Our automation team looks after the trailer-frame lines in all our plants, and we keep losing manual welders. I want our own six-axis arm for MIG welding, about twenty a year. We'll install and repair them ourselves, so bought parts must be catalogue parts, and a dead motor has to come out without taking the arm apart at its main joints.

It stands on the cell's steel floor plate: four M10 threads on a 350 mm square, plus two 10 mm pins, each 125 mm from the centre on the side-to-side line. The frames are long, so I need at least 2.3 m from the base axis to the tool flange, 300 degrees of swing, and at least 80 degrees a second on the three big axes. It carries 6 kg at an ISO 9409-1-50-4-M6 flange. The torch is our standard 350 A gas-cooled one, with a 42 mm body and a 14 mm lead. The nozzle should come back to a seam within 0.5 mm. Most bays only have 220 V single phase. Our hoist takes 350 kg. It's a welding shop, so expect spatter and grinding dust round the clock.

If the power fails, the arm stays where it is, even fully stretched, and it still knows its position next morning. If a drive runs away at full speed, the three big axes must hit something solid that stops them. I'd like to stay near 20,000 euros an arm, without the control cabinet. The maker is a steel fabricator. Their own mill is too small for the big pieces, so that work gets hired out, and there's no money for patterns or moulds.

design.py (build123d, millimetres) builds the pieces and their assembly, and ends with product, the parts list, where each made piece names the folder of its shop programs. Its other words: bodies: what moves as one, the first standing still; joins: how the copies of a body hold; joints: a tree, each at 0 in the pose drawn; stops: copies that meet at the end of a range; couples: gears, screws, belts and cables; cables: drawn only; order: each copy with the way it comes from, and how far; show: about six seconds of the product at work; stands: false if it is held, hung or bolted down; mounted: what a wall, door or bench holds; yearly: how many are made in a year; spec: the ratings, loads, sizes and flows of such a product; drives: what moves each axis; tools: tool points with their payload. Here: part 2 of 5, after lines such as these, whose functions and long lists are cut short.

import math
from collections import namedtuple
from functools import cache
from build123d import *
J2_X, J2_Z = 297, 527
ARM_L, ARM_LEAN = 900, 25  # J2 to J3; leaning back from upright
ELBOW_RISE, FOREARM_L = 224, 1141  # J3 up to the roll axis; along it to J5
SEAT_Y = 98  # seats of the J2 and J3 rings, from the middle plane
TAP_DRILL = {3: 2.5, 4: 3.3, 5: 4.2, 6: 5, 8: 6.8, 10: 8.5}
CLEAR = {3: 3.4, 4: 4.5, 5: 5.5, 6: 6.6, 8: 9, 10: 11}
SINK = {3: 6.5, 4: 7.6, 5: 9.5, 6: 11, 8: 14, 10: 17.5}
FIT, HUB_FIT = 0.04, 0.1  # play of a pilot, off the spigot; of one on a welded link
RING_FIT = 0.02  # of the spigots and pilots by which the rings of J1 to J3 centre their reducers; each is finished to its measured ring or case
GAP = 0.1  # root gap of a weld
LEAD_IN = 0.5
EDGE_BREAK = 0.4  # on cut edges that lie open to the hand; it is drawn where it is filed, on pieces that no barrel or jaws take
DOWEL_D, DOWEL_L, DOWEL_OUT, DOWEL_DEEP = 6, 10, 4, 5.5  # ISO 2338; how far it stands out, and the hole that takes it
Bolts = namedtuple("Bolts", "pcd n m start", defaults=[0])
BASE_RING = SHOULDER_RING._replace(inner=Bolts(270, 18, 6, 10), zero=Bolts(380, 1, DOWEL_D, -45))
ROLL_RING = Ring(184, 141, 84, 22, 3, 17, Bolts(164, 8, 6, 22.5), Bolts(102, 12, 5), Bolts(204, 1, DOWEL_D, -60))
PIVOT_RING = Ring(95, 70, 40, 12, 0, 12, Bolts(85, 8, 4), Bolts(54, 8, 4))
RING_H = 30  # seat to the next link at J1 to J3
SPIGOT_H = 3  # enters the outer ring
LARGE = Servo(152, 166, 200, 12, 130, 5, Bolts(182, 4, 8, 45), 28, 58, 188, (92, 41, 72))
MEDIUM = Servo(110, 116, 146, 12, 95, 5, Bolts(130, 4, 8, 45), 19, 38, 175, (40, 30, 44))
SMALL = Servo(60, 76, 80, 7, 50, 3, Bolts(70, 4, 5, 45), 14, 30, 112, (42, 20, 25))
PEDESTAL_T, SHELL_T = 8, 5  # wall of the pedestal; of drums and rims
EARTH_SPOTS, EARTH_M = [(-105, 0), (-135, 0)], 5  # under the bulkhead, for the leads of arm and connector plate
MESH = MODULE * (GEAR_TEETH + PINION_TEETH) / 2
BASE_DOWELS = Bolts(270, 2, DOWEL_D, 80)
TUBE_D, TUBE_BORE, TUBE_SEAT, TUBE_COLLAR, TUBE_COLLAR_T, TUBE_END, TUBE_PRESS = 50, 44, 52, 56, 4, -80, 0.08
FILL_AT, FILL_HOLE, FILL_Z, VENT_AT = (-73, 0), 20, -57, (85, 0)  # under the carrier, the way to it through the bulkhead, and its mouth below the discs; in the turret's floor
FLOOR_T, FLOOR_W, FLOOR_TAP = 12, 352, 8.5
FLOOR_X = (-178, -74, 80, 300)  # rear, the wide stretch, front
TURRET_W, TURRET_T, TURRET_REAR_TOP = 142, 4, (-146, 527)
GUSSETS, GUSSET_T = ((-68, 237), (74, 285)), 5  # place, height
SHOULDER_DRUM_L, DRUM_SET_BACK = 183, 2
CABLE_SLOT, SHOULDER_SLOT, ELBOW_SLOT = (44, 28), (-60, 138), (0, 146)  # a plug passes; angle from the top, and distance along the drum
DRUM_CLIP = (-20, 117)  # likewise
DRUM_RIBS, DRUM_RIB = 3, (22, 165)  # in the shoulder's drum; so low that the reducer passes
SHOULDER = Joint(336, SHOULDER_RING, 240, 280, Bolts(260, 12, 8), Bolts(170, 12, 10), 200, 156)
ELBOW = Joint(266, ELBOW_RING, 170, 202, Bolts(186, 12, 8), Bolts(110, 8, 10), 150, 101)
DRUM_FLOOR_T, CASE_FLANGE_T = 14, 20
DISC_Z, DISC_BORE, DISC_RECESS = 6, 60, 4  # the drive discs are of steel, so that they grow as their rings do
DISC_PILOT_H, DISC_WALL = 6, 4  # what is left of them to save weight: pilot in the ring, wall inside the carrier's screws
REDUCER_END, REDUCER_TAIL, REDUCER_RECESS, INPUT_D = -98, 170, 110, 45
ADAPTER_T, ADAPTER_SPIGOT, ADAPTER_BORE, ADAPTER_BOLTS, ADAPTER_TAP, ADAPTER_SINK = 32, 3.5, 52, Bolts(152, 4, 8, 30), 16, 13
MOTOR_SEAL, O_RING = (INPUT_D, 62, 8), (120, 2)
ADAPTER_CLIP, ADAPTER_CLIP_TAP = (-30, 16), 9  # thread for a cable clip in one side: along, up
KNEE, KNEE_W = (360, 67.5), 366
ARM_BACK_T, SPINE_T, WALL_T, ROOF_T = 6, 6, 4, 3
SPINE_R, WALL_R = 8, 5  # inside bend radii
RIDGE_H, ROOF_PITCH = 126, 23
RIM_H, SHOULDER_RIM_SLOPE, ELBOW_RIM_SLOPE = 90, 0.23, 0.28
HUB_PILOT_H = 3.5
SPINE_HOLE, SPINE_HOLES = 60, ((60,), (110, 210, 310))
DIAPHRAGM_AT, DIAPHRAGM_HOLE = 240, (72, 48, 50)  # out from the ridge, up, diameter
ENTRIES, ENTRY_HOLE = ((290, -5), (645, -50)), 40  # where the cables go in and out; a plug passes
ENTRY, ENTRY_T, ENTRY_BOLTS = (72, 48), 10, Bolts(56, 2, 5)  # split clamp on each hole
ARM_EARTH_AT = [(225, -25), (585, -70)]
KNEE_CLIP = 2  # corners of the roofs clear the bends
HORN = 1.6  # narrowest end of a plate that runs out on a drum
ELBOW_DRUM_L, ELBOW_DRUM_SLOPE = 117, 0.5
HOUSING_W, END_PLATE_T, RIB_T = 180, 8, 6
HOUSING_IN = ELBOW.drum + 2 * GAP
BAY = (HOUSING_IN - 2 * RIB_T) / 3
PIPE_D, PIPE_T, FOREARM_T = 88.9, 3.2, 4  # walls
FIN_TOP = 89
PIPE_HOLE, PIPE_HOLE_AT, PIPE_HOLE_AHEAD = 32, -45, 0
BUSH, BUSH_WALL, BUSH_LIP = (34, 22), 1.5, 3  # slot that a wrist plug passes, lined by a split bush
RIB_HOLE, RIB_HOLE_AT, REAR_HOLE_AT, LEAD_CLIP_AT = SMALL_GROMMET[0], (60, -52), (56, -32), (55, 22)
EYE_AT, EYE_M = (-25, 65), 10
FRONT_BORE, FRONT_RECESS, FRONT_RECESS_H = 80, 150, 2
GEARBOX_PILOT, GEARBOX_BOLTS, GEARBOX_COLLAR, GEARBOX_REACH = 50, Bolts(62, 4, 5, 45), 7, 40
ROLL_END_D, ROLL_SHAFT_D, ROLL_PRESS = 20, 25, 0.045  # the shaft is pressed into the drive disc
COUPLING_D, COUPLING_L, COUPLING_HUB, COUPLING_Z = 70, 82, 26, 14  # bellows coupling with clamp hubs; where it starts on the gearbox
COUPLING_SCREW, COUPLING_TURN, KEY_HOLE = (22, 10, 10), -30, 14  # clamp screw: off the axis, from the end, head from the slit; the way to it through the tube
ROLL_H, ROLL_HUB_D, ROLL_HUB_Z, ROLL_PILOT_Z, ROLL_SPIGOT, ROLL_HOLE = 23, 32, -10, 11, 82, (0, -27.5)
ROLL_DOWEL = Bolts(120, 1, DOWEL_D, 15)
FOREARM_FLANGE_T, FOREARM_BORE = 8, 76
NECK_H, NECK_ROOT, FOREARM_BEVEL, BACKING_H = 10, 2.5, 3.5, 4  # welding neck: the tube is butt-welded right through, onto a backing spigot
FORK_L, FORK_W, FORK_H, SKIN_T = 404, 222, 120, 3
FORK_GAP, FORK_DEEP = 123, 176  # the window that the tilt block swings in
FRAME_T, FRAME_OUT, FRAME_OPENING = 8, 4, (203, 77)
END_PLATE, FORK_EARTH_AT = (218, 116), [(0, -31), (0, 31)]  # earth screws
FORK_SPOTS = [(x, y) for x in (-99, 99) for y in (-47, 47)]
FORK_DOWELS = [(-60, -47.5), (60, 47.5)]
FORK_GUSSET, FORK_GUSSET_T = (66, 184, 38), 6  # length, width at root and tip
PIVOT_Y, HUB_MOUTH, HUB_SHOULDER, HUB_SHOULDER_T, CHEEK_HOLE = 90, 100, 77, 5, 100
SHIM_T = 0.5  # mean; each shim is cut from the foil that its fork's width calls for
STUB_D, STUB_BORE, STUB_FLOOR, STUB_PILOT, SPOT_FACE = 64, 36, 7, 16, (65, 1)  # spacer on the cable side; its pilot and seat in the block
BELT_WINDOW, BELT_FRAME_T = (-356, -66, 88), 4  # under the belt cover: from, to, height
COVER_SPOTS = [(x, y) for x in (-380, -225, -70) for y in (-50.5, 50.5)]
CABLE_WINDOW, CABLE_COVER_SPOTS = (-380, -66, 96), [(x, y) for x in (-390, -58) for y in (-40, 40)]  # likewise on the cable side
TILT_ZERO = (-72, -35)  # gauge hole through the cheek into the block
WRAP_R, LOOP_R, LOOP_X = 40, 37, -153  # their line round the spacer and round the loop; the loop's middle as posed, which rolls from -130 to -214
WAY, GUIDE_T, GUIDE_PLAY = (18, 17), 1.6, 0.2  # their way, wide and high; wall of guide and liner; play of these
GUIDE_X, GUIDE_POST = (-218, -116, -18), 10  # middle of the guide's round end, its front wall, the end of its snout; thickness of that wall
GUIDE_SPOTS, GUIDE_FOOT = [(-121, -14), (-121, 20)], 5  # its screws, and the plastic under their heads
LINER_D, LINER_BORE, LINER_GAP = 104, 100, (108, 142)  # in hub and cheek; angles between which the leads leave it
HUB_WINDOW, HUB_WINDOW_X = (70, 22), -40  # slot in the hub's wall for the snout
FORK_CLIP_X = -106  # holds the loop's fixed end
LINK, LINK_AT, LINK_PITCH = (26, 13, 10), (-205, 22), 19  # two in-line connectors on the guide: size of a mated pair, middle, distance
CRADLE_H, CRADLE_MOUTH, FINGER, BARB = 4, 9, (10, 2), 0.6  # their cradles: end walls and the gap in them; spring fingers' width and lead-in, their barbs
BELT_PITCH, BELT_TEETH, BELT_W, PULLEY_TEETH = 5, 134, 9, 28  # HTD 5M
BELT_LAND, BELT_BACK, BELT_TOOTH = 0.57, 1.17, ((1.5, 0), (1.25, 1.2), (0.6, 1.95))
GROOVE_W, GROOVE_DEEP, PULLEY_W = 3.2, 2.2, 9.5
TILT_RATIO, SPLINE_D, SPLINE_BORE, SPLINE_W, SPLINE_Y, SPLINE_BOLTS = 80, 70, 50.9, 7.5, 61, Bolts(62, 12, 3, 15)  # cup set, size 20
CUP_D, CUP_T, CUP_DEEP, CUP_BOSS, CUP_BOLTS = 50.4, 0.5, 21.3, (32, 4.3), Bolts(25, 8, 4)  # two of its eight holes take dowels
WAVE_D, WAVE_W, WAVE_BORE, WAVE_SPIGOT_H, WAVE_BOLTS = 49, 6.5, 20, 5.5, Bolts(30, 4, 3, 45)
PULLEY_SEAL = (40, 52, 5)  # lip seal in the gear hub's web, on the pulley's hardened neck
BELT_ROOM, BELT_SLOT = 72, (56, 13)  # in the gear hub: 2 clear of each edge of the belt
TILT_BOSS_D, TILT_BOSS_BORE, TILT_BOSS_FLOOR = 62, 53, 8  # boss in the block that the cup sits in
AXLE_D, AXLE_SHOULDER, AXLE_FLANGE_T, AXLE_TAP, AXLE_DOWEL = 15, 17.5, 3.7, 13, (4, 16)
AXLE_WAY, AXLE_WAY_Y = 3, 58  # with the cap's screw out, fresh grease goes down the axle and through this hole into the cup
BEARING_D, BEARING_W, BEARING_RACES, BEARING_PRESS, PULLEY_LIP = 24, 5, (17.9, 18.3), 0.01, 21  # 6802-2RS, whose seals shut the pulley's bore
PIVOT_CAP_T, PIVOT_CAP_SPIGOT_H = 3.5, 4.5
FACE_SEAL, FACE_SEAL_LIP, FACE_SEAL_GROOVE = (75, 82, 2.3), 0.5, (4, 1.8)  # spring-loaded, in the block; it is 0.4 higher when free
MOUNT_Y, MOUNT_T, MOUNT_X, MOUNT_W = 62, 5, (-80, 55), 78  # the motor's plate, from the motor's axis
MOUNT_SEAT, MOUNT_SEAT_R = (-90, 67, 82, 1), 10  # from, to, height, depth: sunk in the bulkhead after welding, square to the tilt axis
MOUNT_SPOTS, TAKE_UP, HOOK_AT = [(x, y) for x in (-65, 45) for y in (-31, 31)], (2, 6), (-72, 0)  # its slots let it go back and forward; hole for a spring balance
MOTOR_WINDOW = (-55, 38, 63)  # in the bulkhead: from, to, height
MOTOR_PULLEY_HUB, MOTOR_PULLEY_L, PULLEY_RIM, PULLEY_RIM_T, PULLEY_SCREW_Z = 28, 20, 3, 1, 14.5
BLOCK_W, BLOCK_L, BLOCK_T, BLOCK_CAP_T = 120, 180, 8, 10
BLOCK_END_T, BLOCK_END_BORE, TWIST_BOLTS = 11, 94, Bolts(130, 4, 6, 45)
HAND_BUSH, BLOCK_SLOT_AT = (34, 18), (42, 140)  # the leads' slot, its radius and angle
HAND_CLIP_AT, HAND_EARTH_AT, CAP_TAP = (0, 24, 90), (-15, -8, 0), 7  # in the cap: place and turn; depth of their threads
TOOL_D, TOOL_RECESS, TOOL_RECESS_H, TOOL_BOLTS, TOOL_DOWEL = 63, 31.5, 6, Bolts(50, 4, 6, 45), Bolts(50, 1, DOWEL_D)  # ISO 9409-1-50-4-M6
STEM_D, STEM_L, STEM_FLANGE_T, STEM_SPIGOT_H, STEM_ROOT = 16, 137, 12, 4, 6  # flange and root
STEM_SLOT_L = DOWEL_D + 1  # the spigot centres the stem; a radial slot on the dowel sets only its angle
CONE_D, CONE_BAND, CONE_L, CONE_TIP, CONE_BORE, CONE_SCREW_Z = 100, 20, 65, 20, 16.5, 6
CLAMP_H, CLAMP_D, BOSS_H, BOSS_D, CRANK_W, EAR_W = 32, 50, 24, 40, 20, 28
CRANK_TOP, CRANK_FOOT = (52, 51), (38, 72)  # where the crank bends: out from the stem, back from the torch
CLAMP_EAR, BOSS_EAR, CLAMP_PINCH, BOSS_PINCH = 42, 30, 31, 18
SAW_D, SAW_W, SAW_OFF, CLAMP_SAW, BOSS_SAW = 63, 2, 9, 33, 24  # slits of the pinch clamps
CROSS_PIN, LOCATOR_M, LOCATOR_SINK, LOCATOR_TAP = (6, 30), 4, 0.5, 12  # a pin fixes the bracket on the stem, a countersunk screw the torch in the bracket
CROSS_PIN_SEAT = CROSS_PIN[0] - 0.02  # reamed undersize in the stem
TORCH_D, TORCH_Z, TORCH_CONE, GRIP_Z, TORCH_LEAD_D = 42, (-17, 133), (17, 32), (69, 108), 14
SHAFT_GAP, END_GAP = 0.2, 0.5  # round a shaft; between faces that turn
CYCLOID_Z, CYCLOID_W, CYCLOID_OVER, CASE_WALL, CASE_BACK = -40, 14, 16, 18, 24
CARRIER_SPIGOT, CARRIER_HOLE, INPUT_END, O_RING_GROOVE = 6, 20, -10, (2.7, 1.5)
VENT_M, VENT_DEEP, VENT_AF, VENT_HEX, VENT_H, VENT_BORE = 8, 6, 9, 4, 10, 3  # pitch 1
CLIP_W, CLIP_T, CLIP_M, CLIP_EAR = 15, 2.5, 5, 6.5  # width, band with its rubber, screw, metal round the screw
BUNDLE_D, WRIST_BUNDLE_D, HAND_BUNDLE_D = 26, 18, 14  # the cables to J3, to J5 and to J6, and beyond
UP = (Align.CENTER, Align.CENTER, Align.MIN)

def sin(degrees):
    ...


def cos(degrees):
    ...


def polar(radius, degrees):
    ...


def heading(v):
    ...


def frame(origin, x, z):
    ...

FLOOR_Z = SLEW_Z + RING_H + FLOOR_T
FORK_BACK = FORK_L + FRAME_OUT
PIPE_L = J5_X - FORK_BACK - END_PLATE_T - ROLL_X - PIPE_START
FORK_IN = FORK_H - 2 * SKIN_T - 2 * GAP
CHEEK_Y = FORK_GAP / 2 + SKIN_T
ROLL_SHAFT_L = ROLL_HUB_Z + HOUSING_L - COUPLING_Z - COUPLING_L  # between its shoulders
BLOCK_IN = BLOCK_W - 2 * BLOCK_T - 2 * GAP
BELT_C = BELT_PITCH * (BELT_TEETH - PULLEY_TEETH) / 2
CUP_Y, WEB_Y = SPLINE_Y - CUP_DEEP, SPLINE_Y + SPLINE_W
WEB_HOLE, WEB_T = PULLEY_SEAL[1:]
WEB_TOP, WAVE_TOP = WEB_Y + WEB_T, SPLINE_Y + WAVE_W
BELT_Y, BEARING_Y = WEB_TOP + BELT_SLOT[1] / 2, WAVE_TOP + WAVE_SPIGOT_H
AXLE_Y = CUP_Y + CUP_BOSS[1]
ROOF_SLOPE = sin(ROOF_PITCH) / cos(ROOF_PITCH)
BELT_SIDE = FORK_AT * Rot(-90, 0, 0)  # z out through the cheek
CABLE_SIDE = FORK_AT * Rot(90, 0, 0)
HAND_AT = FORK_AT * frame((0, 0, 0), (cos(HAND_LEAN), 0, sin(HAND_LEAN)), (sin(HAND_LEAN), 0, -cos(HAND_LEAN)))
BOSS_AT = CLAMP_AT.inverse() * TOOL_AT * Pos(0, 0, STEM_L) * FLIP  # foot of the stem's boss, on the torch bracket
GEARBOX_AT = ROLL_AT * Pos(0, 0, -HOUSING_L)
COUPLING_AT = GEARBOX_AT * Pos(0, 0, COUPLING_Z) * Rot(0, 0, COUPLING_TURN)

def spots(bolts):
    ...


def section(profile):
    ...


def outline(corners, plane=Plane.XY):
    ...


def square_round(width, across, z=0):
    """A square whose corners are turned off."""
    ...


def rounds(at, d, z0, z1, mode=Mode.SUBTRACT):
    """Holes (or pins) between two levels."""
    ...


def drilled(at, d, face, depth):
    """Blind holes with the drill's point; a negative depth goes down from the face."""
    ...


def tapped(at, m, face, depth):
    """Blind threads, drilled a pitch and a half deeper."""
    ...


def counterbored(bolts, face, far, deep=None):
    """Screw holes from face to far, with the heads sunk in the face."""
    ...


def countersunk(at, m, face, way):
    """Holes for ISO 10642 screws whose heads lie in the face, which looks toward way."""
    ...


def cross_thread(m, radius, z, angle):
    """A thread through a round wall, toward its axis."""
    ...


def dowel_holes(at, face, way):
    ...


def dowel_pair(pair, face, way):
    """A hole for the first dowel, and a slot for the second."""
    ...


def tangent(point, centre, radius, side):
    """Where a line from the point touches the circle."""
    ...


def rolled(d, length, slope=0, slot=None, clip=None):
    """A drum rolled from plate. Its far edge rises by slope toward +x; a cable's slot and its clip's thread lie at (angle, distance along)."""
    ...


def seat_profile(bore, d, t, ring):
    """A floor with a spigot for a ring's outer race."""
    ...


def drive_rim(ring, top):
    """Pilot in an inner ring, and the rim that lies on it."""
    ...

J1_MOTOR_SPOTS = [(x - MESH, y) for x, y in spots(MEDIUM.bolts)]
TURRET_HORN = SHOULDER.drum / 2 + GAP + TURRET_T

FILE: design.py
REAR_FOOT, REAR_TOP, FRONT_FOOT = Vector(FLOOR_X[0] + 2, FLOOR_Z), Vector(TURRET_REAR_TOP), Vector(FLOOR_X[3], FLOOR_Z)
TOP_TOUCH, FRONT_TOUCH = tangent(REAR_TOP, (J2_X, J2_Z), TURRET_HORN - 2, -1), tangent(FRONT_FOOT, (J2_X, J2_Z), TURRET_HORN, 1)


def make_turret_floor():
    half = [(x, w / 2) for x, w in zip(FLOOR_X, (TURRET_W + 10, FLOOR_W, FLOOR_W, TURRET_W + 10))]
    with BuildPart() as floor:
        with BuildSketch():
            Polygon(*[(x, -y) for x, y in half], *half[::-1], align=None)
        extrude(amount=FLOOR_T)
        rounds([(0, 0)], TUBE_SEAT, 0, FLOOR_T)
        rounds([(-MESH, 0)], MEDIUM.pilot, 0, FLOOR_T)
        rounds(J1_MOTOR_SPOTS, MEDIUM.bolts.m, 0, FLOOR_T)
        tapped(spots(BASE_RING.inner), BASE_RING.inner.m, 0, FLOOR_TAP)  # from below
        dowel_pair(spots(BASE_DOWELS), 0, 1)
        rounds([VENT_AT], VENT_M, 0, FLOOR_T)
        rounds(spots(BASE_RING.zero), DOWEL_D, 0, FLOOR_T)
    return floor.part


@cache
def make_turret_side():
    with BuildPart() as side:
        with BuildSketch():
            Polygon(REAR_FOOT, FRONT_FOOT, FRONT_TOUCH, (J2_X, J2_Z), TOP_TOUCH, REAR_TOP, align=None)
            with Locations((J2_X, J2_Z)):
                Circle(SHOULDER.drum / 2 + GAP, mode=Mode.SUBTRACT)
        extrude(amount=TURRET_T)
        cut = side.edges().filter_by(Plane.XY).filter_by(GeomType.LINE).filter_by(Axis.X, reverse=True)
        chamfer(cut.sort_by(SortBy.LENGTH)[-6:], EDGE_BREAK)  # front, top and rear, filed
    return side.part


def turret_wall(length):
    with BuildPart() as wall:
        with BuildSketch():
            Rectangle(length, TURRET_W - 2 * TURRET_T, align=(Align.MIN, Align.CENTER))
        extrude(amount=TURRET_T)
    return wall.part


def make_turret_rear():
    return turret_wall((REAR_TOP - REAR_FOOT).length - 0.6)


def make_turret_front():
    return turret_wall((FRONT_TOUCH - FRONT_FOOT).length)


def turret_gusset(high):
    out = (FLOOR_W - TURRET_W) / 2
    with BuildPart() as gusset:
        extrude(outline([(0, 0), (out, 0), (out, 3), (3, high), (0, high)]), amount=GUSSET_T)
    return gusset.part


def make_rear_gusset():
    return turret_gusset(GUSSETS[0][1])


def make_front_gusset():
    return turret_gusset(GUSSETS[1][1])


def make_shoulder_drum():
    return rolled(SHOULDER.drum, SHOULDER_DRUM_L, slot=SHOULDER_SLOT, clip=DRUM_CLIP)


@cache
def make_drum_rib():
    with BuildPart() as rib:
        with BuildSketch():
            Rectangle(*DRUM_RIB, align=(Align.MAX, Align.MIN))
        extrude(amount=SHELL_T)
    return rib.part


# ---- Shoulder and elbow joints
def drum_floor_profile(joint):
    return seat_profile(joint.pilot, joint.drum - 2 * SHELL_T - 2 * GAP, DRUM_FLOOR_T, joint.ring)


def drum_floor(joint):
    with BuildPart() as floor:
        revolve(section(drum_floor_profile(joint)), Axis.Z)
        for bolts in (joint.ring.outer, joint.case):
            rounds(spots(bolts), bolts.m, -DRUM_FLOOR_T, SPIGOT_H)
    return floor.part


def make_shoulder_drum_floor():
    return drum_floor(SHOULDER)


def make_elbow_drum_floor():
    return drum_floor(ELBOW)


def disc_profile(joint):
    floor, step, web = RING_H - DISC_RECESS, joint.ring.top - DISC_PILOT_H, DISC_Z + CARRIER_SPIGOT
    foot, well = joint.pilot - 2 * CASE_WALL, joint.carrier.pcd - math.ceil(SINK[joint.carrier.m]) - 2 * DISC_WALL
    return [
        (DISC_BORE, DISC_Z, LEAD_IN), (foot, DISC_Z, LEAD_IN), (foot, step), (joint.ring.bore - RING_FIT, step, LEAD_IN), *drive_rim(joint.ring, RING_H),
        (joint.hub_pilot, RING_H, LEAD_IN), (joint.hub_pilot, floor), (well, floor, LEAD_IN), (well, web), (DISC_BORE, web, LEAD_IN),
    ]


def hub_dowel(joint):
    return spots(Bolts(joint.carrier.pcd, 1, DOWEL_D, 180 / joint.carrier.n))


DISC_DOWEL_DEEP = DOWEL_L - DOWEL_OUT - (DISC_RECESS - HUB_PILOT_H)


def drive_disc(joint):
    with BuildPart() as disc:
        revolve(section(disc_profile(joint)), Axis.Z)
        rounds(spots(joint.ring.inner), CLEAR[joint.ring.inner.m], joint.ring.top, RING_H)
        counterbored(joint.carrier, RING_H - DISC_RECESS, DISC_Z)
        drilled(hub_dowel(joint), DOWEL_D, RING_H - DISC_RECESS, -DISC_DOWEL_DEEP - 1)
    return disc.part


def make_shoulder_drive_disc():
    return drive_disc(SHOULDER)


def make_elbow_drive_disc():
    return drive_disc(ELBOW)


ADAPTER_RECESS = LARGE.boss + 1
ADAPTER_SEAT = ADAPTER_RECESS + MOTOR_SEAL[2]
ADAPTER_SIDE = frame((LARGE.w / 2, *ADAPTER_CLIP), (0, 0, -1), (1, 0, 0))


@cache
def make_motor_adapter():
    with BuildPart() as adapter:
        extrude(square_round(LARGE.w, LARGE.corner), amount=ADAPTER_T)
        rounds([(0, 0)], REDUCER_RECESS - FIT, ADAPTER_T, ADAPTER_T + ADAPTER_SPIGOT, Mode.ADD)
        for d, deep in ((LARGE.pilot, ADAPTER_RECESS), (MOTOR_SEAL[1], ADAPTER_SEAT), (ADAPTER_BORE, ADAPTER_T + ADAPTER_SPIGOT)):
            rounds([(0, 0)], d, 0, deep)
        chamfer([e for e in adapter.edges().filter_by(GeomType.CIRCLE) if (round(2 * e.radius), e.arc_center.Z) in ADAPTER_LEAD_INS], LEAD_IN)
        counterbored(ADAPTER_BOLTS, 0, ADAPTER_T, ADAPTER_SINK)
        tapped(spots(LARGE.bolts), LARGE.bolts.m, 0, ADAPTER_TAP)
        with Locations(ADAPTER_SIDE):
            tapped([(0, 0)], CLIP_M, 0, -ADAPTER_CLIP_TAP)
    return adapter.part


ADAPTER_LEAD_INS = [(LARGE.pilot, 0), (MOTOR_SEAL[1], ADAPTER_RECESS), (REDUCER_RECESS, ADAPTER_T + ADAPTER_SPIGOT)]

# ---- Upper arm
HUBS = ((Vector(0, 0), SHOULDER.drum / 2), (Vector(ARM_L, 0), ELBOW.drum / 2))
FRONT, REAR = -1, 1
MITRE = sum(((Vector(KNEE) - centre).normalized() for centre, _ in HUBS), Vector()).normalized()  # across the knee
Strip = namedtuple("Strip", "start knee end heights t r")  # its middle line, seen from the roof


def arm_edge(side):
    """The back plate's edge on one side: hub, knee, hub."""
    knee = Vector(KNEE) + MITRE * (side * KNEE_W / 2)
    ends = [tangent(knee, centre, radius + GAP + WALL_T, side * way) for (centre, radius), way in zip(HUBS, (1, -1))]
    return ends[0], knee, ends[1]


def inset_edge(side, by):
    start, knee, end = arm_edge(side)
    normals = [polar(-side, heading(b - a) + 90) for a, b in ((start, knee), (knee, end))]
    return start + normals[0] * by, knee + (normals[0] + normals[1]) * (by / (1 + normals[0].dot(normals[1]))), end + normals[1] * by


def ridge(hub):
    """A hub's centre, and the way along the ridge from it."""
    centre = HUBS[hub][0]
    return centre, (Vector(KNEE) - centre).normalized()


def roof_height(point, hub):
    centre, way = ridge(hub)
    return RIDGE_H - ROOF_SLOPE * abs(way.cross(point - centre).Z)


def wall_strip(side):
    heights = [roof_height(p, hub) - ARM_BACK_T for p, hub in zip(inset_edge(side, WALL_T), (0, 0, 1))]
    return Strip(*inset_edge(side, WALL_T / 2), heights, WALL_T, WALL_R)


SPINE = Strip(ridge(0)[1] * (HUBS[0][1] + GAP), Vector(KNEE), HUBS[1][0] + ridge(1)[1] * (HUBS[1][1] + GAP), [RIDGE_H - ARM_BACK_T] * 3, SPINE_T, SPINE_R)


def strip_bend(strip):
    """The angle that a strip turns by at the knee, and its two straight lengths."""
    turn = heading(strip.end - strip.knee) - heading(strip.knee - strip.start)
    back = (strip.r + strip.t / 2) * abs(sin(turn / 2)) / cos(turn / 2)
    return turn, (strip.knee - strip.start).length - back, (strip.end - strip.knee).length - back


def bent_strip(strip, holes=((), ())):
    """A strip on edge with one bend; holes lie at distances from the knee."""
    turn, *legs = strip_bend(strip)
    with BuildPart() as wall:
        for end, leg, high, places in zip((strip.start, strip.end), legs, strip.heights[::2], holes):
            way = (strip.knee - end).normalized()
            with BuildSketch(Plane(end, x_dir=way, z_dir=way.cross(Vector(0, 0, 1)))):
                Polygon((0, 0), (leg, 0), (leg, strip.heights[1]), (0, high), align=None)
                for at in places:
                    with Locations((leg - at, high / 2)):
                        Circle(SPINE_HOLE / 2, mode=Mode.SUBTRACT)
            extrude(amount=strip.t / 2, both=True)
        way = (strip.knee - strip.start).normalized()
        foot = strip.start + way * legs[0]
        with BuildSketch(Plane(foot, x_dir=polar(1, heading(way) + 90), z_dir=way)):
            Rectangle(strip.t, strip.heights[1], align=(Align.CENTER, Align.MIN))
        revolve(axis=Axis(foot + polar(math.copysign(strip.r + strip.t / 2, turn), heading(way) + 90), (0, 0, turn)), revolution_arc=abs(turn))
    return wall.part


def make_arm_spine():
    return bent_strip(SPINE, SPINE_HOLES)


def arm_wall(side):
    with BuildPart() as wall:
        add(bent_strip(wall_strip(side)))
        tops = wall.faces().filter_by(lambda face: face.normal_at().Z > 0.9)
        lengthwise = [face.edges().filter_by(lambda edge: abs(edge.length - WALL_T) > 0.01) for face in tops]
        chamfer([edges.sort_by(Axis.Y, reverse=side == FRONT)[-1] for edges in lengthwise], EDGE_BREAK)  # the outer edge, filed; the inner one takes the roof's weld
    return wall.part


def make_front_wall():
    return arm_wall(FRONT)


def make_rear_wall():
    return arm_wall(REAR)


ENTRY_SPOTS = [(x + along, y + across) for x, y in ENTRIES for along, across in spots(ENTRY_BOLTS)]


def make_arm_back():
    with BuildPart() as back:
        with BuildSketch():
            Polygon(HUBS[0][0], *arm_edge(FRONT), HUBS[1][0], *arm_edge(REAR)[::-1], align=None)
            for centre, radius in HUBS:
                with Locations(centre):
                    Circle(radius + GAP, mode=Mode.SUBTRACT)
            with Locations(*ENTRIES):
                Circle(ENTRY_HOLE / 2, mode=Mode.SUBTRACT)
        extrude(amount=ARM_BACK_T)
        rounds(ENTRY_SPOTS, ENTRY_BOLTS.m, 0, ARM_BACK_T)
        rounds(ARM_EARTH_AT, EARTH_M, 0, ARM_BACK_T)
    return back.part


def roof_plane(hub, side):
    """Top face of a roof plate: x along the ridge from the hub; and the sign of y down the slope."""
    centre, way = ridge(hub)
    hand = side if hub == 0 else -side
    return Plane(centre + Vector(0, 0, RIDGE_H), x_dir=way, z_dir=polar(hand * sin(ROOF_PITCH), heading(way) + 90) + Vector(0, 0, cos(ROOF_PITCH))), hand


def roof(hub, side):
    (centre, way), hand = ridge(hub), roof_plane(hub, side)[1]
    under = ROOF_T * sin(ROOF_PITCH)  # the underside lies this much nearer the ridge
    edge = inset_edge(side, WALL_T + GAP / 2)
    plan = lambda p: Vector(way.dot(p - centre), abs(way.cross(p - centre).Z))
    eave, knee, apex = plan(edge[2 * hub]), plan(edge[1]), plan(Vector(KNEE))
    mitre = plan(Vector(KNEE) + MITRE * side) - apex
    top, radius = SPINE_T / 2 + under + GAP / 2, HUBS[hub][1] + GAP
    skew = mitre.X / mitre.Y
    along = lambda y: Vector(apex.X + skew * y - max(skew * under, 0) - GAP / 4, y)
    horn = eave + (knee - eave).normalized() * math.sqrt(2 * radius * (HORN + under))
    clipped = lambda a, corner, b: [corner + (p - corner).normalized() * KNEE_CLIP for p in (a, b)]
    inner, outer = along(top), along(knee.Y)
    corners = [(0, top), *clipped(Vector(0, top), inner, outer), *clipped(inner, outer, horn), horn, horn * 0.9]
    with BuildPart() as plate:
        with BuildSketch():
            Polygon(*[(p.X, hand * p.Y / cos(ROOF_PITCH)) for p in map(Vector, corners)], align=None)
            with Locations((0, hand * under / cos(ROOF_PITCH))):
                Ellipse(radius / cos(ROOF_PITCH), radius, rotation=90, mode=Mode.SUBTRACT)
        extrude(amount=-ROOF_T)
    return plate.part


def make_lower_front_roof():
    return roof(0, FRONT)


def make_lower_rear_roof():
    return roof(0, REAR)


def make_upper_front_roof():
    return roof(1, FRONT)


def make_upper_rear_roof():
    return roof(1, REAR)


@cache
def make_arm_diaphragm():
    near, far = SPINE_T / 2, KNEE_W / 2 - WALL_T - 8
    under = lambda x: RIDGE_H - ROOF_SLOPE * x - ROOF_T / cos(ROOF_PITCH) - GAP
    with BuildPart() as plate:
        with BuildSketch():
            Polygon((near, ARM_BACK_T), (far, ARM_BACK_T), (far, under(far)), (near, under(near)), align=None)
            with Locations(DIAPHRAGM_HOLE[:2]):
                Circle(DIAPHRAGM_HOLE[2] / 2, mode=Mode.SUBTRACT)
        extrude(amount=ROOF_T)
    return plate.part


def make_shoulder_hub_rim():
    with BuildPart() as rim:
        add(rolled(SHOULDER.drum, RIM_H, SHOULDER_RIM_SLOPE))
        fillet(rim.edges().sort_by(SortBy.LENGTH)[-3:], EDGE_BREAK)  # filed; the inner edge at the foot takes the floor's weld
    return rim.part


def make_elbow_hub_rim():
    return rolled(ELBOW.drum, RIM_H, ELBOW_RIM_SLOPE)


def hub_floor_profile(joint):
    """Its weld lies inside the rim, on the side away from the ring."""
    d = joint.drum - 2 * SHELL_T - 2 * GAP
    return [(0, -HUB_PILOT_H), (joint.hub_pilot - HUB_FIT, -HUB_PILOT_H, LEAD_IN), (joint.hub_pilot - HUB_FIT, 0), (d, 0), (d, ARM_BACK_T), (0, ARM_BACK_T)]


def hub_floor(joint):
    with BuildPart() as floor:
        revolve(section(hub_floor_profile(joint)), Axis.Z)
        rounds(spots(joint.ring.inner), CLEAR[joint.ring.inner.m], 0, ARM_BACK_T)
        dowel_holes(hub_dowel(joint), -HUB_PILOT_H, 1)
    return floor.part


def make_shoulder_hub_floor():
    return hub_floor(SHOULDER)


def make_elbow_hub_floor():
    return hub_floor(ELBOW)


# ---- Elbow housing
def make_elbow_drum():
    return rolled(ELBOW.drum, ELBOW_DRUM_L, ELBOW_DRUM_SLOPE, ELBOW_SLOT)


def housing_plate(foot):
    """Outline of a cross plate that ends foot above J3; one edge follows the drum's slant."""
    half, middle = HOUSING_W / 2, ELBOW_DRUM_L + DRUM_SET_BACK - SEAT_Y
    with BuildSketch() as plate:
        Circle(half)
        Polygon((-half, 0), (-half, foot - ELBOW_RISE), (middle + ELBOW_DRUM_SLOPE * foot, foot - ELBOW_RISE), (half, (half - middle) / ELBOW_DRUM_SLOPE - ELBOW_RISE), (half, 0), align=None)
    return plate.sketch


def make_elbow_front_plate():
    with BuildPart() as plate:
        extrude(housing_plate(0), amount=END_PLATE_T)
        rounds([(0, 0)], FRONT_BORE, 0, END_PLATE_T)
        rounds([(0, 0)], FRONT_RECESS, END_PLATE_T - FRONT_RECESS_H, END_PLATE_T)
        rounds(spots(ROLL_RING.outer), ROLL_RING.outer.m, 0, END_PLATE_T)
        dowel_holes(spots(ROLL_RING.zero), END_PLATE_T, -1)  # for the gauge pin
    return plate.part


def make_elbow_rear_plate():
    with BuildPart() as plate:
        extrude(housing_plate(0), amount=END_PLATE_T)
        rounds([(0, 0)], GEARBOX_PILOT, 0, END_PLATE_T)
        rounds(spots(GEARBOX_BOLTS), CLEAR[GEARBOX_BOLTS.m], 0, END_PLATE_T)
        rounds([REAR_HOLE_AT], RIB_HOLE, 0, END_PLATE_T)
        rounds([LEAD_CLIP_AT], CLIP_M, 0, END_PLATE_T)
        rounds([EYE_AT], EYE_M, 0, END_PLATE_T)
    return plate.part


@cache
def make_elbow_rib():
    with BuildPart() as rib:
        extrude(housing_plate(math.sqrt((HOUSING_IN / 2) ** 2 - (BAY / 2) ** 2)), amount=RIB_T)
        rounds([(0, 0)], PIPE_D + 2 * GAP, 0, RIB_T)
        rounds([RIB_HOLE_AT], RIB_HOLE, 0, RIB_T)
    return rib.part


def pipe(length, t):
    return section([(PIPE_D - 2 * t, 0), (PIPE_D, 0), (PIPE_D, length), (PIPE_D - 2 * t, length)])


CLAMP_SCREWS = [frame((0, -COUPLING_SCREW[0], z), (0, 1, 0), (1, 0, 0)) for z in (COUPLING_SCREW[1], COUPLING_L - COUPLING_SCREW[1])]  # on the coupling, in its slit
KEY_HOLE_AT = Pos(0, 0, -END_PLATE_T) * GEARBOX_AT.inverse() * COUPLING_AT * CLAMP_SCREWS[0]

def make_elbow_tube():
    with BuildPart() as tube:
        revolve(pipe(HOUSING_IN, PIPE_T), Axis.Z)
        with Locations(Plane((0, 0, HOUSING_IN / 2 + PIPE_HOLE_AHEAD), z_dir=polar(1, PIPE_HOLE_AT))):
            Cylinder(PIPE_HOLE / 2, PIPE_D, align=UP, mode=Mode.SUBTRACT)
        with Locations(KEY_HOLE_AT):
            Cylinder(KEY_HOLE / 2, PIPE_D, align=UP, mode=Mode.SUBTRACT)
    return tube.part


@cache
def make_elbow_fin():
    with BuildPart() as fin:
        with BuildSketch():
            Rectangle(BAY - GAP, FIN_TOP - PIPE_D / 2, align=(Align.CENTER, Align.MIN))
        extrude(amount=RIB_T)
    return fin.part


def elbow_web(x):
    """The web between drum and tube, in the bay whose middle lies x from J3."""
    foot = math.sqrt(HOUSING_IN * (HORN + GAP))
    with BuildPart() as web:
        with BuildSketch():
            with Locations((x, foot)):
                Rectangle(BAY - GAP, ELBOW_RISE - PIPE_D / 2 - foot, align=(Align.CENTER, Align.MIN))
            Circle(HOUSING_IN / 2, mode=Mode.SUBTRACT)
        extrude(amount=RIB_T)
    return web.part


def make_middle_web():
    return elbow_web(0)


@cache
def make_end_web():
    return elbow_web(BAY + RIB_T)


# ---- J4 drive
ROLL_END, ROLL_DISC_T, ROLL_TOP = ROLL_END_D - FIT / 2, ROLL_H + SPIGOT_H - ROLL_PILOT_Z, ROLL_H + SPIGOT_H
ROLL_SHAFT_END = ROLL_SHAFT_L + ROLL_TOP - ROLL_HUB_Z
ROLL_SHAFT = [
    (0, -COUPLING_HUB), (ROLL_END, -COUPLING_HUB, 1), (ROLL_END, 0), (ROLL_SHAFT_D, 0),
    (ROLL_SHAFT_D, ROLL_SHAFT_L), (ROLL_END_D + ROLL_PRESS, ROLL_SHAFT_L), (ROLL_END_D + ROLL_PRESS, ROLL_SHAFT_END, 1), (0, ROLL_SHAFT_END),
]
ROLL_DISC = [
    (ROLL_END_D, ROLL_HUB_Z, LEAD_IN), (ROLL_HUB_D, ROLL_HUB_Z, LEAD_IN), (ROLL_HUB_D, ROLL_PILOT_Z),
    (ROLL_RING.bore - RING_FIT, ROLL_PILOT_Z, LEAD_IN), *drive_rim(ROLL_RING, ROLL_H),
    (ROLL_SPIGOT - HUB_FIT, ROLL_H), (ROLL_SPIGOT - HUB_FIT, ROLL_TOP, LEAD_IN), (ROLL_END_D, ROLL_TOP, LEAD_IN),
]
ROLL_SLOT_AT = Pos(*ROLL_HOLE, ROLL_PILOT_Z)


def make_roll_shaft():
    with BuildPart() as shaft:
        revolve(section(ROLL_SHAFT), Axis.Z)
    return shaft.part


def bush_slot(size, longer=0, wider=0):
    with BuildSketch() as slot:
        SlotOverall(size[0] + 2 * longer, size[1] + 2 * wider)
    return slot.sketch


def make_roll_drive_disc():
    with BuildPart() as disc:
        revolve(section(ROLL_DISC), Axis.Z)
        extrude(ROLL_SLOT_AT * bush_slot(BUSH), amount=ROLL_DISC_T, mode=Mode.SUBTRACT)  # for the wrist's cables
        rounds(spots(ROLL_RING.inner), CLEAR[ROLL_RING.inner.m], ROLL_RING.top, ROLL_H)
        rounds(spots(ROLL_DOWEL), DOWEL_D, ROLL_RING.top, ROLL_H)
    return disc.part


# ---- Forearm and fork
NECK_TOP, BACKING_D, FOREARM_RECESS = FOREARM_FLANGE_T + NECK_H, PIPE_D - 2 * FOREARM_T - 2 * GAP, SPIGOT_H + END_GAP
FOREARM_FLANGE = [
    (FOREARM_BORE, FOREARM_RECESS), (ROLL_SPIGOT, FOREARM_RECESS), (ROLL_SPIGOT, 0, LEAD_IN), (ROLL_RING.od, 0, LEAD_IN), (ROLL_RING.od, FOREARM_FLANGE_T, LEAD_IN),
    (PIPE_D, FOREARM_FLANGE_T, NECK_ROOT), (PIPE_D, NECK_TOP, FOREARM_BEVEL), (BACKING_D, NECK_TOP), (BACKING_D, NECK_TOP + BACKING_H, LEAD_IN), (FOREARM_BORE, NECK_TOP + BACKING_H, LEAD_IN),
]


def make_forearm_flange():
    with BuildPart() as flange:
        revolve(section(FOREARM_FLANGE), Axis.Z)
        rounds(spots(ROLL_RING.inner), ROLL_RING.inner.m, 0, FOREARM_FLANGE_T)  # its screws come from behind
        rounds(spots(ROLL_RING.outer), SINK[ROLL_RING.outer.m], 0, FOREARM_FLANGE_T)
        dowel_holes(spots(ROLL_DOWEL), 0, 1)
    return flange.part


def make_forearm_tube():
    with BuildPart() as tube:
        revolve(pipe(PIPE_L, FOREARM_T), Axis.Z)
    return tube.part


def make_forearm_end_plate():
    with BuildPart() as plate:
        with BuildSketch():
            RectangleRounded(*END_PLATE, 2)
            Circle(ENTRY_HOLE / 2, mode=Mode.SUBTRACT)
        extrude(amount=END_PLATE_T)
        countersunk(FORK_SPOTS, 6, 0, -1)
        rounds(spots(ENTRY_BOLTS), ENTRY_BOLTS.m, 0, END_PLATE_T)
        rounds(FORK_EARTH_AT, EARTH_M, 0, END_PLATE_T)
        dowel_pair(FORK_DOWELS, END_PLATE_T, -1)
    return plate.part


@cache
def make_fork_gusset():
    length, root, tip = FORK_GUSSET
    with BuildPart() as gusset:
        extrude(outline([(0, -root / 2), (0, root / 2), (-length, tip / 2), (-length, -tip / 2)]), amount=FORK_GUSSET_T)
    return gusset.part


def make_fork_frame():
    with BuildPart() as plate:
        with BuildSketch():
            Rectangle(FORK_W - 2 * SKIN_T, FORK_H - 2 * SKIN_T)
            RectangleRounded(*FRAME_OPENING, 1, mode=Mode.SUBTRACT)
        extrude(amount=FRAME_T)
        rounds(FORK_SPOTS, 6, 0, FRAME_T)  # M6
        rounds(FORK_DOWELS, DOWEL_D, 0, FRAME_T)
    return plate.part


@cache
def make_fork_deck():
    with BuildPart() as deck:
        with BuildSketch():
            Rectangle(FORK_L, FORK_W - SKIN_T, align=(Align.MAX, Align.CENTER))
            Rectangle(FORK_DEEP, FORK_GAP, align=(Align.MAX, Align.CENTER), mode=Mode.SUBTRACT)
        extrude(amount=SKIN_T)
    return deck.part


def side_outline(length, high):
    """A side of the fork, up to its hub."""
    horn = math.sqrt(high * HORN)
    with BuildSketch() as side:
        with Locations((-horn, 0)):
            Rectangle(length - horn, high, align=(Align.MAX, Align.CENTER))
        Circle((FORK_H - 2 * SKIN_T) / 2, mode=Mode.SUBTRACT)
    return side.sketch


def opening(start, end, high):
    with BuildSketch() as window:
        with Locations((start, 0)):
            RectangleRounded(end - start, high, 3, align=(Align.MIN, Align.CENTER))
    return window.sketch


def side_frame(window, screws_at):
    with BuildPart() as side:
        extrude(side_outline(FORK_BACK - FRAME_T, FORK_IN), amount=BELT_FRAME_T)
        extrude(opening(*window), amount=BELT_FRAME_T, mode=Mode.SUBTRACT)
        rounds(screws_at, 3, 0, BELT_FRAME_T)  # M3
    return side.part


def make_belt_frame():
    return side_frame(BELT_WINDOW, COVER_SPOTS)


def make_fork_side():
    return side_frame(CABLE_WINDOW, CABLE_COVER_SPOTS)


def side_cover(screws_at):
    with BuildPart() as cover:
        extrude(side_outline(FORK_L, FORK_IN - 2 * GAP), amount=SKIN_T)
        countersunk(screws_at, 3, SKIN_T, 1)  # flush and painted over
    return cover.part


def make_belt_cover():
    return side_cover(COVER_SPOTS)


def make_cable_cover():
    return side_cover(CABLE_COVER_SPOTS)


def cheek_outline(hole):
    with BuildSketch() as cheek:
        Rectangle(FORK_DEEP, FORK_IN, align=(Align.MAX, Align.CENTER))
        Circle(FORK_IN / 2)
        Circle(hole / 2, mode=Mode.SUBTRACT)
    return cheek.sketch


def make_fork_cheek():
    with BuildPart() as cheek:
        extrude(cheek_outline(CHEEK_HOLE), amount=SKIN_T)
        rounds([TILT_ZERO], DOWEL_D, 0, SKIN_T)
    return cheek.part


LEG_Y = WRAP_R - 2 * LOOP_R  # the loop's fixed leg
FORK_CLIP_AT = (FORK_CLIP_X, LEG_Y + HAND_BUNDLE_D / 2 + CLIP_T + CLIP_EAR)


def make_cable_cheek():
    with BuildPart() as cheek:
        extrude(cheek_outline(LINER_D), amount=SKIN_T)
        rounds(GUIDE_SPOTS, 3, 0, SKIN_T)  # M3
        rounds([FORK_CLIP_AT], CLIP_M, 0, SKIN_T)
    return cheek.part


def make_fork_wall():
    with BuildPart() as wall:
        with BuildSketch():
            Rectangle(2 * CHEEK_Y, FORK_IN)
        extrude(amount=SKIN_T)
    return wall.part


HUB_WINDOW_TOP, RING_TOP = PIVOT_Y - HUB_SHOULDER_T, PIVOT_Y + PIVOT_RING.high
HUB_OUTSIDE = [
    (FORK_IN, CHEEK_Y), (FORK_IN, FORK_W / 2, LEAD_IN), (HUB_MOUTH, FORK_W / 2, LEAD_IN),
    (HUB_MOUTH, RING_TOP), (PIVOT_RING.od, RING_TOP, LEAD_IN), (PIVOT_RING.od, PIVOT_Y),
]
PIVOT_HUB = [(LINER_D, CHEEK_Y), *HUB_OUTSIDE, (HUB_SHOULDER, PIVOT_Y), (HUB_SHOULDER, HUB_WINDOW_TOP), (LINER_D, HUB_WINDOW_TOP)]
HUB_END = FORK_GAP / 2
GEAR_HUB = [
    (SPLINE_D, HUB_END, LEAD_IN), (CHEEK_HOLE - 2 * GAP, HUB_END, LEAD_IN), (CHEEK_HOLE - 2 * GAP, CHEEK_Y), *HUB_OUTSIDE,
    (BELT_ROOM, PIVOT_Y), (BELT_ROOM, WEB_TOP), (WEB_HOLE, WEB_TOP, LEAD_IN), (WEB_HOLE, WEB_Y), (SPLINE_D, WEB_Y),
]
GEAR_HUB_TAP, BELT_SLOT_END = 6, 20


def make_pivot_hub():
    with BuildPart() as hub:
        revolve(section(PIVOT_HUB), Axis.Z)
        with BuildSketch(Plane.XY.offset(CHEEK_Y)):  # the leads leave along a tangent
            with Locations((HUB_WINDOW_X, WRAP_R)):
                SlotOverall(*HUB_WINDOW)
        extrude(amount=HUB_WINDOW_TOP - CHEEK_Y, mode=Mode.SUBTRACT)
        rounds(spots(PIVOT_RING.outer), PIVOT_RING.outer.m, HUB_WINDOW_TOP, PIVOT_Y)
    return hub.part


def make_gear_hub():  # carries the circular spline and the belt side's ring
    with BuildPart() as hub:
        revolve(section(GEAR_HUB), Axis.Z)
        with BuildSketch(Plane.YZ.offset(-BELT_SLOT_END)):
            with Locations((0, BELT_Y)):
                SlotOverall(*BELT_SLOT)
        extrude(amount=-FORK_IN, mode=Mode.SUBTRACT)
        tapped(spots(PIVOT_RING.outer), PIVOT_RING.outer.m, PIVOT_Y, -GEAR_HUB_TAP)
        with Locations(*[(x, y, WEB_TOP) for x, y in spots(SPLINE_BOLTS)]):
            CounterSinkHole(CLEAR[SPLINE_BOLTS.m] / 2, 1.12 * SPLINE_BOLTS.m, WEB_T, counter_sink_angle=90)
    return hub.part


# ---- Way of the hand's leads
WAY_Y = CHEEK_Y + GUIDE_T
GUIDE_TOP = WAY_Y + WAY[1] + GUIDE_T
LINK_SPOTS = [(LINK_AT[0], LINK_AT[1] + side * LINK_PITCH / 2) for side in (-1, 1)]


def make_hub_liner():  # keeps the leads off the hub's steel and the cheek's cut edge
    d, mouth, top = LINER_D - 2 * GUIDE_PLAY, STUB_D + 2, HUB_WINDOW_TOP
    with BuildPart() as liner:
        revolve(section([(LINER_BORE, HUB_END, LEAD_IN), (d, HUB_END), (d, top, LEAD_IN), (mouth, top), (mouth, top - GUIDE_T), (LINER_BORE, top - GUIDE_T)]), Axis.Z)
        extrude(outline([(0, 0), *[polar(LINER_D, angle) for angle in LINER_GAP]], Plane.XY.offset(WAY_Y)), amount=WAY[1], mode=Mode.SUBTRACT)
    return liner.part


def guide_plan(wall):
    """The room that the loop rolls in, and the way from it to the hub."""
    (rear, front, snout), half = GUIDE_X, LOOP_R + WAY[0] / 2 + wall
    with BuildSketch() as plan:
        with Locations((rear, WRAP_R - LOOP_R)):
            Circle(half)
            Rectangle(front - rear, 2 * half, align=(Align.MIN, Align.CENTER))
        with Locations((rear, WRAP_R)):
            Rectangle(snout - rear, WAY[0] + 2 * wall, align=(Align.MIN, Align.CENTER))
        if not wall:
            with Locations((front, WRAP_R - LOOP_R)):
                Rectangle(GUIDE_POST, 2 * LOOP_R - WAY[0], align=(Align.MAX, Align.CENTER), mode=Mode.SUBTRACT)
    return plan.sketch


def link_cradle():
    """Two notched end walls, and two fingers that snap over a connector."""
    (long, wide, high), (finger, lead) = [size + 2 * GUIDE_PLAY for size in LINK], FINGER
    near, far, under = wide / 2, wide / 2 + GUIDE_T, high - GUIDE_PLAY
    with BuildPart() as cradle:
        with GridLocations(long + GUIDE_T, (wide + CRADLE_MOUTH) / 2, 2, 2):
            Box(GUIDE_T, (wide - CRADLE_MOUTH) / 2, CRADLE_H, align=UP)
        with BuildSketch(Plane.YZ):
            Polygon((near, 0), (far, 0), (far, under + lead), (near, under + lead), (near - BARB, under), (near, under), align=None)
            mirror(about=Plane.YZ)
        extrude(amount=finger / 2, both=True)
    return cradle.part


def make_cable_guide():
    with BuildPart() as guide:
        extrude(Plane.XY.offset(CHEEK_Y) * guide_plan(GUIDE_T), amount=GUIDE_TOP - CHEEK_Y)
        extrude(Plane.XY.offset(WAY_Y) * guide_plan(0), amount=WAY[1], mode=Mode.SUBTRACT)
        rounds([(0, 0)], LINER_D, CHEEK_Y, GUIDE_TOP)
        rounds(GUIDE_SPOTS, CLEAR[3], CHEEK_Y, GUIDE_TOP)
        rounds(GUIDE_SPOTS, SINK[3], CHEEK_Y + GUIDE_FOOT, GUIDE_TOP)
        for x, y in LINK_SPOTS:
            add(Pos(x, y, GUIDE_TOP) * link_cradle())
    return guide.part


# ---- J5 drive
BULKHEAD_SPOTS = [(x - BELT_C, y) for x, y in MOUNT_SPOTS]


def mount_seat():
    rear, front, high, _ = MOUNT_SEAT
    with BuildSketch() as seat:
        with Locations((rear, 0)):
            RectangleRounded(front - rear, high, MOUNT_SEAT_R, align=(Align.MIN, Align.CENTER))
    return seat.sketch


def make_motor_bulkhead():
    with BuildPart() as plate:
        with BuildSketch():
            with Locations((-FORK_DEEP - SKIN_T, 0)):
                Rectangle(BELT_C - MOUNT_X[0] - FORK_DEEP - SKIN_T, FORK_IN, align=(Align.MAX, Align.CENTER))
        extrude(amount=MOUNT_T + MOUNT_SEAT[3])
        extrude(Pos(-BELT_C, 0, MOUNT_T) * mount_seat(), amount=MOUNT_SEAT[3], mode=Mode.SUBTRACT)
        extrude(Pos(-BELT_C, 0) * opening(*MOTOR_WINDOW), amount=MOUNT_T, mode=Mode.SUBTRACT)
        rounds(BULKHEAD_SPOTS, 5, 0, MOUNT_T)  # M5
    return plate.part


def make_tilt_motor_plate():
    back, forward = TAKE_UP
    with BuildPart() as plate:
        with BuildSketch():
            add(opening(*MOUNT_X, MOUNT_W))
            Circle(SMALL.pilot / 2 + 0.2, mode=Mode.SUBTRACT)
            with Locations(*[(x + (back - forward) / 2, y) for x, y in MOUNT_SPOTS]):
                SlotCenterToCenter(back + forward, CLEAR[5], mode=Mode.SUBTRACT)
            with Locations(HOOK_AT):
                Circle(CLEAR[5] / 2, mode=Mode.SUBTRACT)
        extrude(amount=MOUNT_T)
        rounds(spots(SMALL.bolts), SMALL.bolts.m, 0, MOUNT_T)
    return plate.part


PITCH_R = PULLEY_TEETH * BELT_PITCH / (2 * math.pi)
PULLEY_D, BEARING_TOP, NECK_END = 2 * (PITCH_R - BELT_LAND), BEARING_Y + 2 * BEARING_W, WEB_TOP + END_GAP
PULLEY_Y, PULLEY_TOP = NECK_END + PULLEY_RIM_T, BELT_Y + BELT_W / 2 + 1  # its teeth, from its flange on
PULLEY_BORE, PULLEY_FLANGE = BEARING_D - BEARING_PRESS, PULLEY_D + 2 * PULLEY_RIM
TILT_PULLEY = [
    (PULLEY_BORE, WAVE_TOP, LEAD_IN), (PULLEY_SEAL[0], WAVE_TOP, 1), (PULLEY_SEAL[0], NECK_END), (PULLEY_FLANGE, NECK_END), (PULLEY_FLANGE, PULLEY_Y),
    (PULLEY_D, PULLEY_Y), (PULLEY_D, PULLEY_TOP, LEAD_IN), (PULLEY_LIP, PULLEY_TOP), (PULLEY_LIP, BEARING_TOP), (PULLEY_BORE, BEARING_TOP),
]


def grooves(z):
    """HTD 5M grooves, one of them on +x."""
    with BuildSketch(Plane.XY.offset(z)) as cuts:
        with PolarLocations(PULLEY_D / 2 - GROOVE_DEEP + GROOVE_W, PULLEY_TEETH):
            SlotOverall(2 * GROOVE_W, GROOVE_W)
    return cuts.sketch


def make_tilt_pulley():
    with BuildPart() as pulley:
        revolve(section(TILT_PULLEY), Axis.Z)
        extrude(grooves(PULLEY_Y), amount=PULLEY_TOP - PULLEY_Y, mode=Mode.SUBTRACT)
        countersunk(spots(WAVE_BOLTS), WAVE_BOLTS.m, PULLEY_TOP, 1)
    return pulley.part


CUP_DOWELS = spots(CUP_BOLTS)[::4]
CUP_SCREWS = [spot for spot in spots(CUP_BOLTS) if spot not in CUP_DOWELS]
BOSS_FOOT, AXLE_END, PIVOT_CAP_Y = CUP_Y - TILT_BOSS_FLOOR, PIVOT_Y - END_GAP, PIVOT_Y - PIVOT_CAP_T
PIVOT_CAP_TOP = PIVOT_Y + PIVOT_CAP_SPIGOT_H
TILT_AXLE = [
    (0, BOSS_FOOT + 1), (STUB_PILOT - RING_FIT, BOSS_FOOT + 1, LEAD_IN), (STUB_PILOT - RING_FIT, AXLE_Y), (CUP_BOSS[0], AXLE_Y, LEAD_IN), (CUP_BOSS[0], AXLE_Y + AXLE_FLANGE_T),
    (AXLE_SHOULDER, AXLE_Y + AXLE_FLANGE_T), (AXLE_SHOULDER, BEARING_Y), (AXLE_D, BEARING_Y), (AXLE_D, AXLE_END, LEAD_IN), (0, AXLE_END),
]
PIVOT_CAP = [
    (0, PIVOT_Y), (AXLE_D + RING_FIT, PIVOT_Y), (AXLE_D + RING_FIT, BEARING_TOP, 0.3), (AXLE_SHOULDER, BEARING_TOP), (AXLE_SHOULDER, PIVOT_CAP_Y),
    (STUB_D, PIVOT_CAP_Y, LEAD_IN), (STUB_D, PIVOT_Y), (PIVOT_RING.bore - FIT, PIVOT_Y), (PIVOT_RING.bore - FIT, PIVOT_CAP_TOP, LEAD_IN), (0, PIVOT_CAP_TOP),
]


def cup_holes(z0, z1, screw=CLEAR[CUP_BOLTS.m]):
    rounds(CUP_SCREWS, screw, z0, z1)
    rounds(CUP_DOWELS, AXLE_DOWEL[0], z0, z1)


def make_tilt_axle():  # clamps the cup to the block, and carries pulley and pivot cap
    with BuildPart() as axle:
        revolve(section(TILT_AXLE), Axis.Z)
        rounds(spots(CUP_BOLTS), CLEAR[CUP_BOLTS.m], AXLE_Y, AXLE_Y + AXLE_FLANGE_T)  # the pilot centres it, so it clears the cup's dowels
        rounds([(0, 0)], 5, AXLE_END, AXLE_END - AXLE_TAP)  # M5
        drilled([(0, 0)], TAP_DRILL[5], AXLE_END, AXLE_WAY_Y - AXLE_WAY - AXLE_END)
        with Locations(Plane.XZ):
            rounds([(0, AXLE_WAY_Y)], AXLE_WAY, -AXLE_SHOULDER, AXLE_SHOULDER)
    return axle.part


def make_pivot_cap():
    with BuildPart() as cap:
        revolve(section(PIVOT_CAP), Axis.Z)
        rounds(spots(PIVOT_RING.inner), PIVOT_RING.inner.m, PIVOT_CAP_Y, PIVOT_Y)
        countersunk([(0, 0)], 5, PIVOT_CAP_TOP, 1)
    return cap.part


# ---- Tilt block
STUB_Y, STUB_TOP = BLOCK_W / 2 - SPOT_FACE[1], PIVOT_Y + SPIGOT_H
PIVOT_SPACER = [
    (0, STUB_Y - SPIGOT_H), (STUB_PILOT - RING_FIT, STUB_Y - SPIGOT_H, LEAD_IN), (STUB_PILOT - RING_FIT, STUB_Y), (STUB_D, STUB_Y, LEAD_IN), (STUB_D, PIVOT_Y - SHIM_T),
    (PIVOT_RING.bore - FIT, PIVOT_Y - SHIM_T), (PIVOT_RING.bore - FIT, STUB_TOP, LEAD_IN), (STUB_BORE, STUB_TOP, LEAD_IN), (STUB_BORE, STUB_Y + STUB_FLOOR), (0, STUB_Y + STUB_FLOOR),
]
TILT_BOSS = [
    (STUB_PILOT, BOSS_FOOT), (TILT_BOSS_D, BOSS_FOOT, LEAD_IN), (TILT_BOSS_D, BLOCK_W / 2),
    (TILT_BOSS_BORE, BLOCK_W / 2, LEAD_IN), (TILT_BOSS_BORE, CUP_Y), (STUB_PILOT, CUP_Y, 0.3),
]


def make_tilt_boss():
    with BuildPart() as boss:
        revolve(section(TILT_BOSS), Axis.Z)
        cup_holes(BOSS_FOOT, CUP_Y, CUP_BOLTS.m)
    return boss.part


def make_pivot_spacer():
    with BuildPart() as spacer:
        revolve(section(PIVOT_SPACER), Axis.Z)
        rounds(spots(PIVOT_RING.inner), CLEAR[PIVOT_RING.inner.m], STUB_Y, PIVOT_Y)
    return spacer.part


def make_pivot_shim():  # keeps the two pivot rings from loading each other
    with BuildPart() as shim:
        with BuildSketch():
            Circle(STUB_D / 2)
            Circle(PIVOT_RING.bore / 2 + 0.3, mode=Mode.SUBTRACT)
            with Locations(*spots(PIVOT_RING.inner)):
                Circle(CLEAR[PIVOT_RING.inner.m] / 2, mode=Mode.SUBTRACT)
        extrude(amount=SHIM_T)
    return shim.part


BLOCK_SIDES = [HAND_AT.inverse() * side for side in (BELT_SIDE, CABLE_SIDE)]
BLOCK_SLOT = Rot(0, -BLOCK_SLOT_AT[1], 0) * frame((BLOCK_SLOT_AT[0], BLOCK_W / 2 - BLOCK_T, 0), (0, 0, 1), (0, 1, 0))  # on the inner face, along the cables' way round the spacer


def make_tilt_tube():
    wall, inner = BLOCK_W / 2, BLOCK_W / 2 - BLOCK_T
    with BuildPart() as block:
        with BuildSketch():
            Rectangle(BLOCK_W, BLOCK_W)
            Rectangle(2 * inner, 2 * inner, mode=Mode.SUBTRACT)
        extrude(amount=BLOCK_L / 2, both=True)
        with Locations(BLOCK_SIDES[0]):
            rounds([(0, 0)], TILT_BOSS_D + 2 * GAP, inner, wall)
            dowel_holes([TILT_ZERO], wall, -1)
        with BuildSketch(Plane(BLOCK_SIDES[0]).offset(wall)):
            Circle(FACE_SEAL[1] / 2)
            Circle(FACE_SEAL[1] / 2 - FACE_SEAL_GROOVE[0], mode=Mode.SUBTRACT)
        extrude(amount=-FACE_SEAL_GROOVE[1], mode=Mode.SUBTRACT)
        with Locations(BLOCK_SIDES[1]):
            rounds([(0, 0)], SPOT_FACE[0], STUB_Y, wall)
            rounds([(0, 0)], STUB_PILOT, inner, wall)
            rounds(spots(PIVOT_RING.inner), PIVOT_RING.inner.m, inner, wall)
        extrude(BLOCK_SLOT * bush_slot(HAND_BUSH), amount=BLOCK_T, mode=Mode.SUBTRACT)
    return block.part


CAP_SPOTS = [HAND_CLIP_AT[:2], HAND_EARTH_AT[:2]]


def make_tilt_cap():
    with BuildPart() as cap:
        with BuildSketch():
            Rectangle(BLOCK_IN, BLOCK_IN)
        extrude(amount=BLOCK_CAP_T)
        tapped(CAP_SPOTS, CLIP_M, BLOCK_CAP_T, -CAP_TAP)
    return cap.part


def make_tilt_end_plate(bore=BLOCK_END_BORE):
    with BuildPart() as plate:
        with BuildSketch():
            Rectangle(BLOCK_IN, BLOCK_IN)
            Circle(bore / 2, mode=Mode.SUBTRACT)
            Rectangle(BLOCK_IN, SMALL.box[0] + 2, align=(Align.MAX, Align.CENTER), mode=Mode.SUBTRACT)  # the motor's sockets pass
        extrude(amount=BLOCK_END_T)
        rounds(spots(TWIST_BOLTS), TWIST_BOLTS.m, 0, BLOCK_END_T)
    return plate.part


# ---- Torch mount
TOOL_STEM = [
    (0, -STEM_SPIGOT_H), (TOOL_RECESS - FIT, -STEM_SPIGOT_H, LEAD_IN), (TOOL_RECESS - FIT, 0),
    (TOOL_D - FIT, 0), (TOOL_D - FIT, STEM_FLANGE_T, LEAD_IN),
    (STEM_D + STEM_ROOT, STEM_FLANGE_T), (STEM_D - FIT, STEM_FLANGE_T + STEM_ROOT), (STEM_D - FIT, STEM_L, LEAD_IN), (0, STEM_L),
]
TOOL_CONE = [(TOOL_D, 0, LEAD_IN), (CONE_D, 0, LEAD_IN), (CONE_D, CONE_BAND), (CONE_TIP, CONE_L), (CONE_BORE, CONE_L), (CONE_BORE, CONE_BAND), (TOOL_D, CONE_BAND)]


def make_tool_stem():
    with BuildPart() as stem:
        revolve(section(TOOL_STEM), Axis.Z)
        rounds(spots(TOOL_BOLTS), CLEAR[TOOL_BOLTS.m], 0, STEM_FLANGE_T)
        with BuildSketch(), Locations(*spots(TOOL_DOWEL)):
            SlotOverall(STEM_SLOT_L, DOWEL_D)
        extrude(amount=DOWEL_DEEP, mode=Mode.SUBTRACT)
        with Locations(Plane.XZ):
            rounds([(0, STEM_L - BOSS_H / 2)], CROSS_PIN_SEAT, -STEM_D, STEM_D)
    return stem.part


def make_tool_cone():
    with BuildPart() as cone:
        revolve(section(TOOL_CONE), Axis.Z)
        cross_thread(6, CONE_D / 2, CONE_SCREW_Z, 180)  # set screw
    return cone.part


def on_boss(out, up):
    p = (BOSS_AT * Pos(out, 0, up)).position
    return p.X, p.Z


CRANK = [(CLAMP_D / 2, 0), (CLAMP_D / 2, CLAMP_H), (-CRANK_TOP[1], CLAMP_H), on_boss(CRANK_TOP[0], BOSS_H), on_boss(-BOSS_D / 2, BOSS_H), on_boss(-BOSS_D / 2, 0), on_boss(CRANK_FOOT[0], 0), (-CRANK_FOOT[1], 0)]
PINCH_SPOTS = [(-CLAMP_PINCH, CLAMP_H / 2), on_boss(BOSS_PINCH, BOSS_H / 2)]
SAW_SPOTS = [(-CLAMP_SAW, -SAW_OFF), (-CLAMP_SAW, CLAMP_H + SAW_OFF), on_boss(BOSS_SAW, -SAW_OFF), on_boss(BOSS_SAW, BOSS_H + SAW_OFF)]
PINCH_SINK = 7
CROSS_PIN_AT, CROSS_PIN_DEEP = on_boss(0, BOSS_H / 2), BOSS_D / 2 + CROSS_PIN[1] / 2 + 1
LOCATOR_AT = frame((CLAMP_D / 2 - LOCATOR_SINK, 0, CLAMP_H / 2), (0, 1, 0), (1, 0, 0))
CLAMPS = ((Rot(0, 0, 180), CLAMP_D, CLAMP_EAR, CLAMP_H, TORCH_D), (BOSS_AT, BOSS_D, BOSS_EAR, BOSS_H, STEM_D))
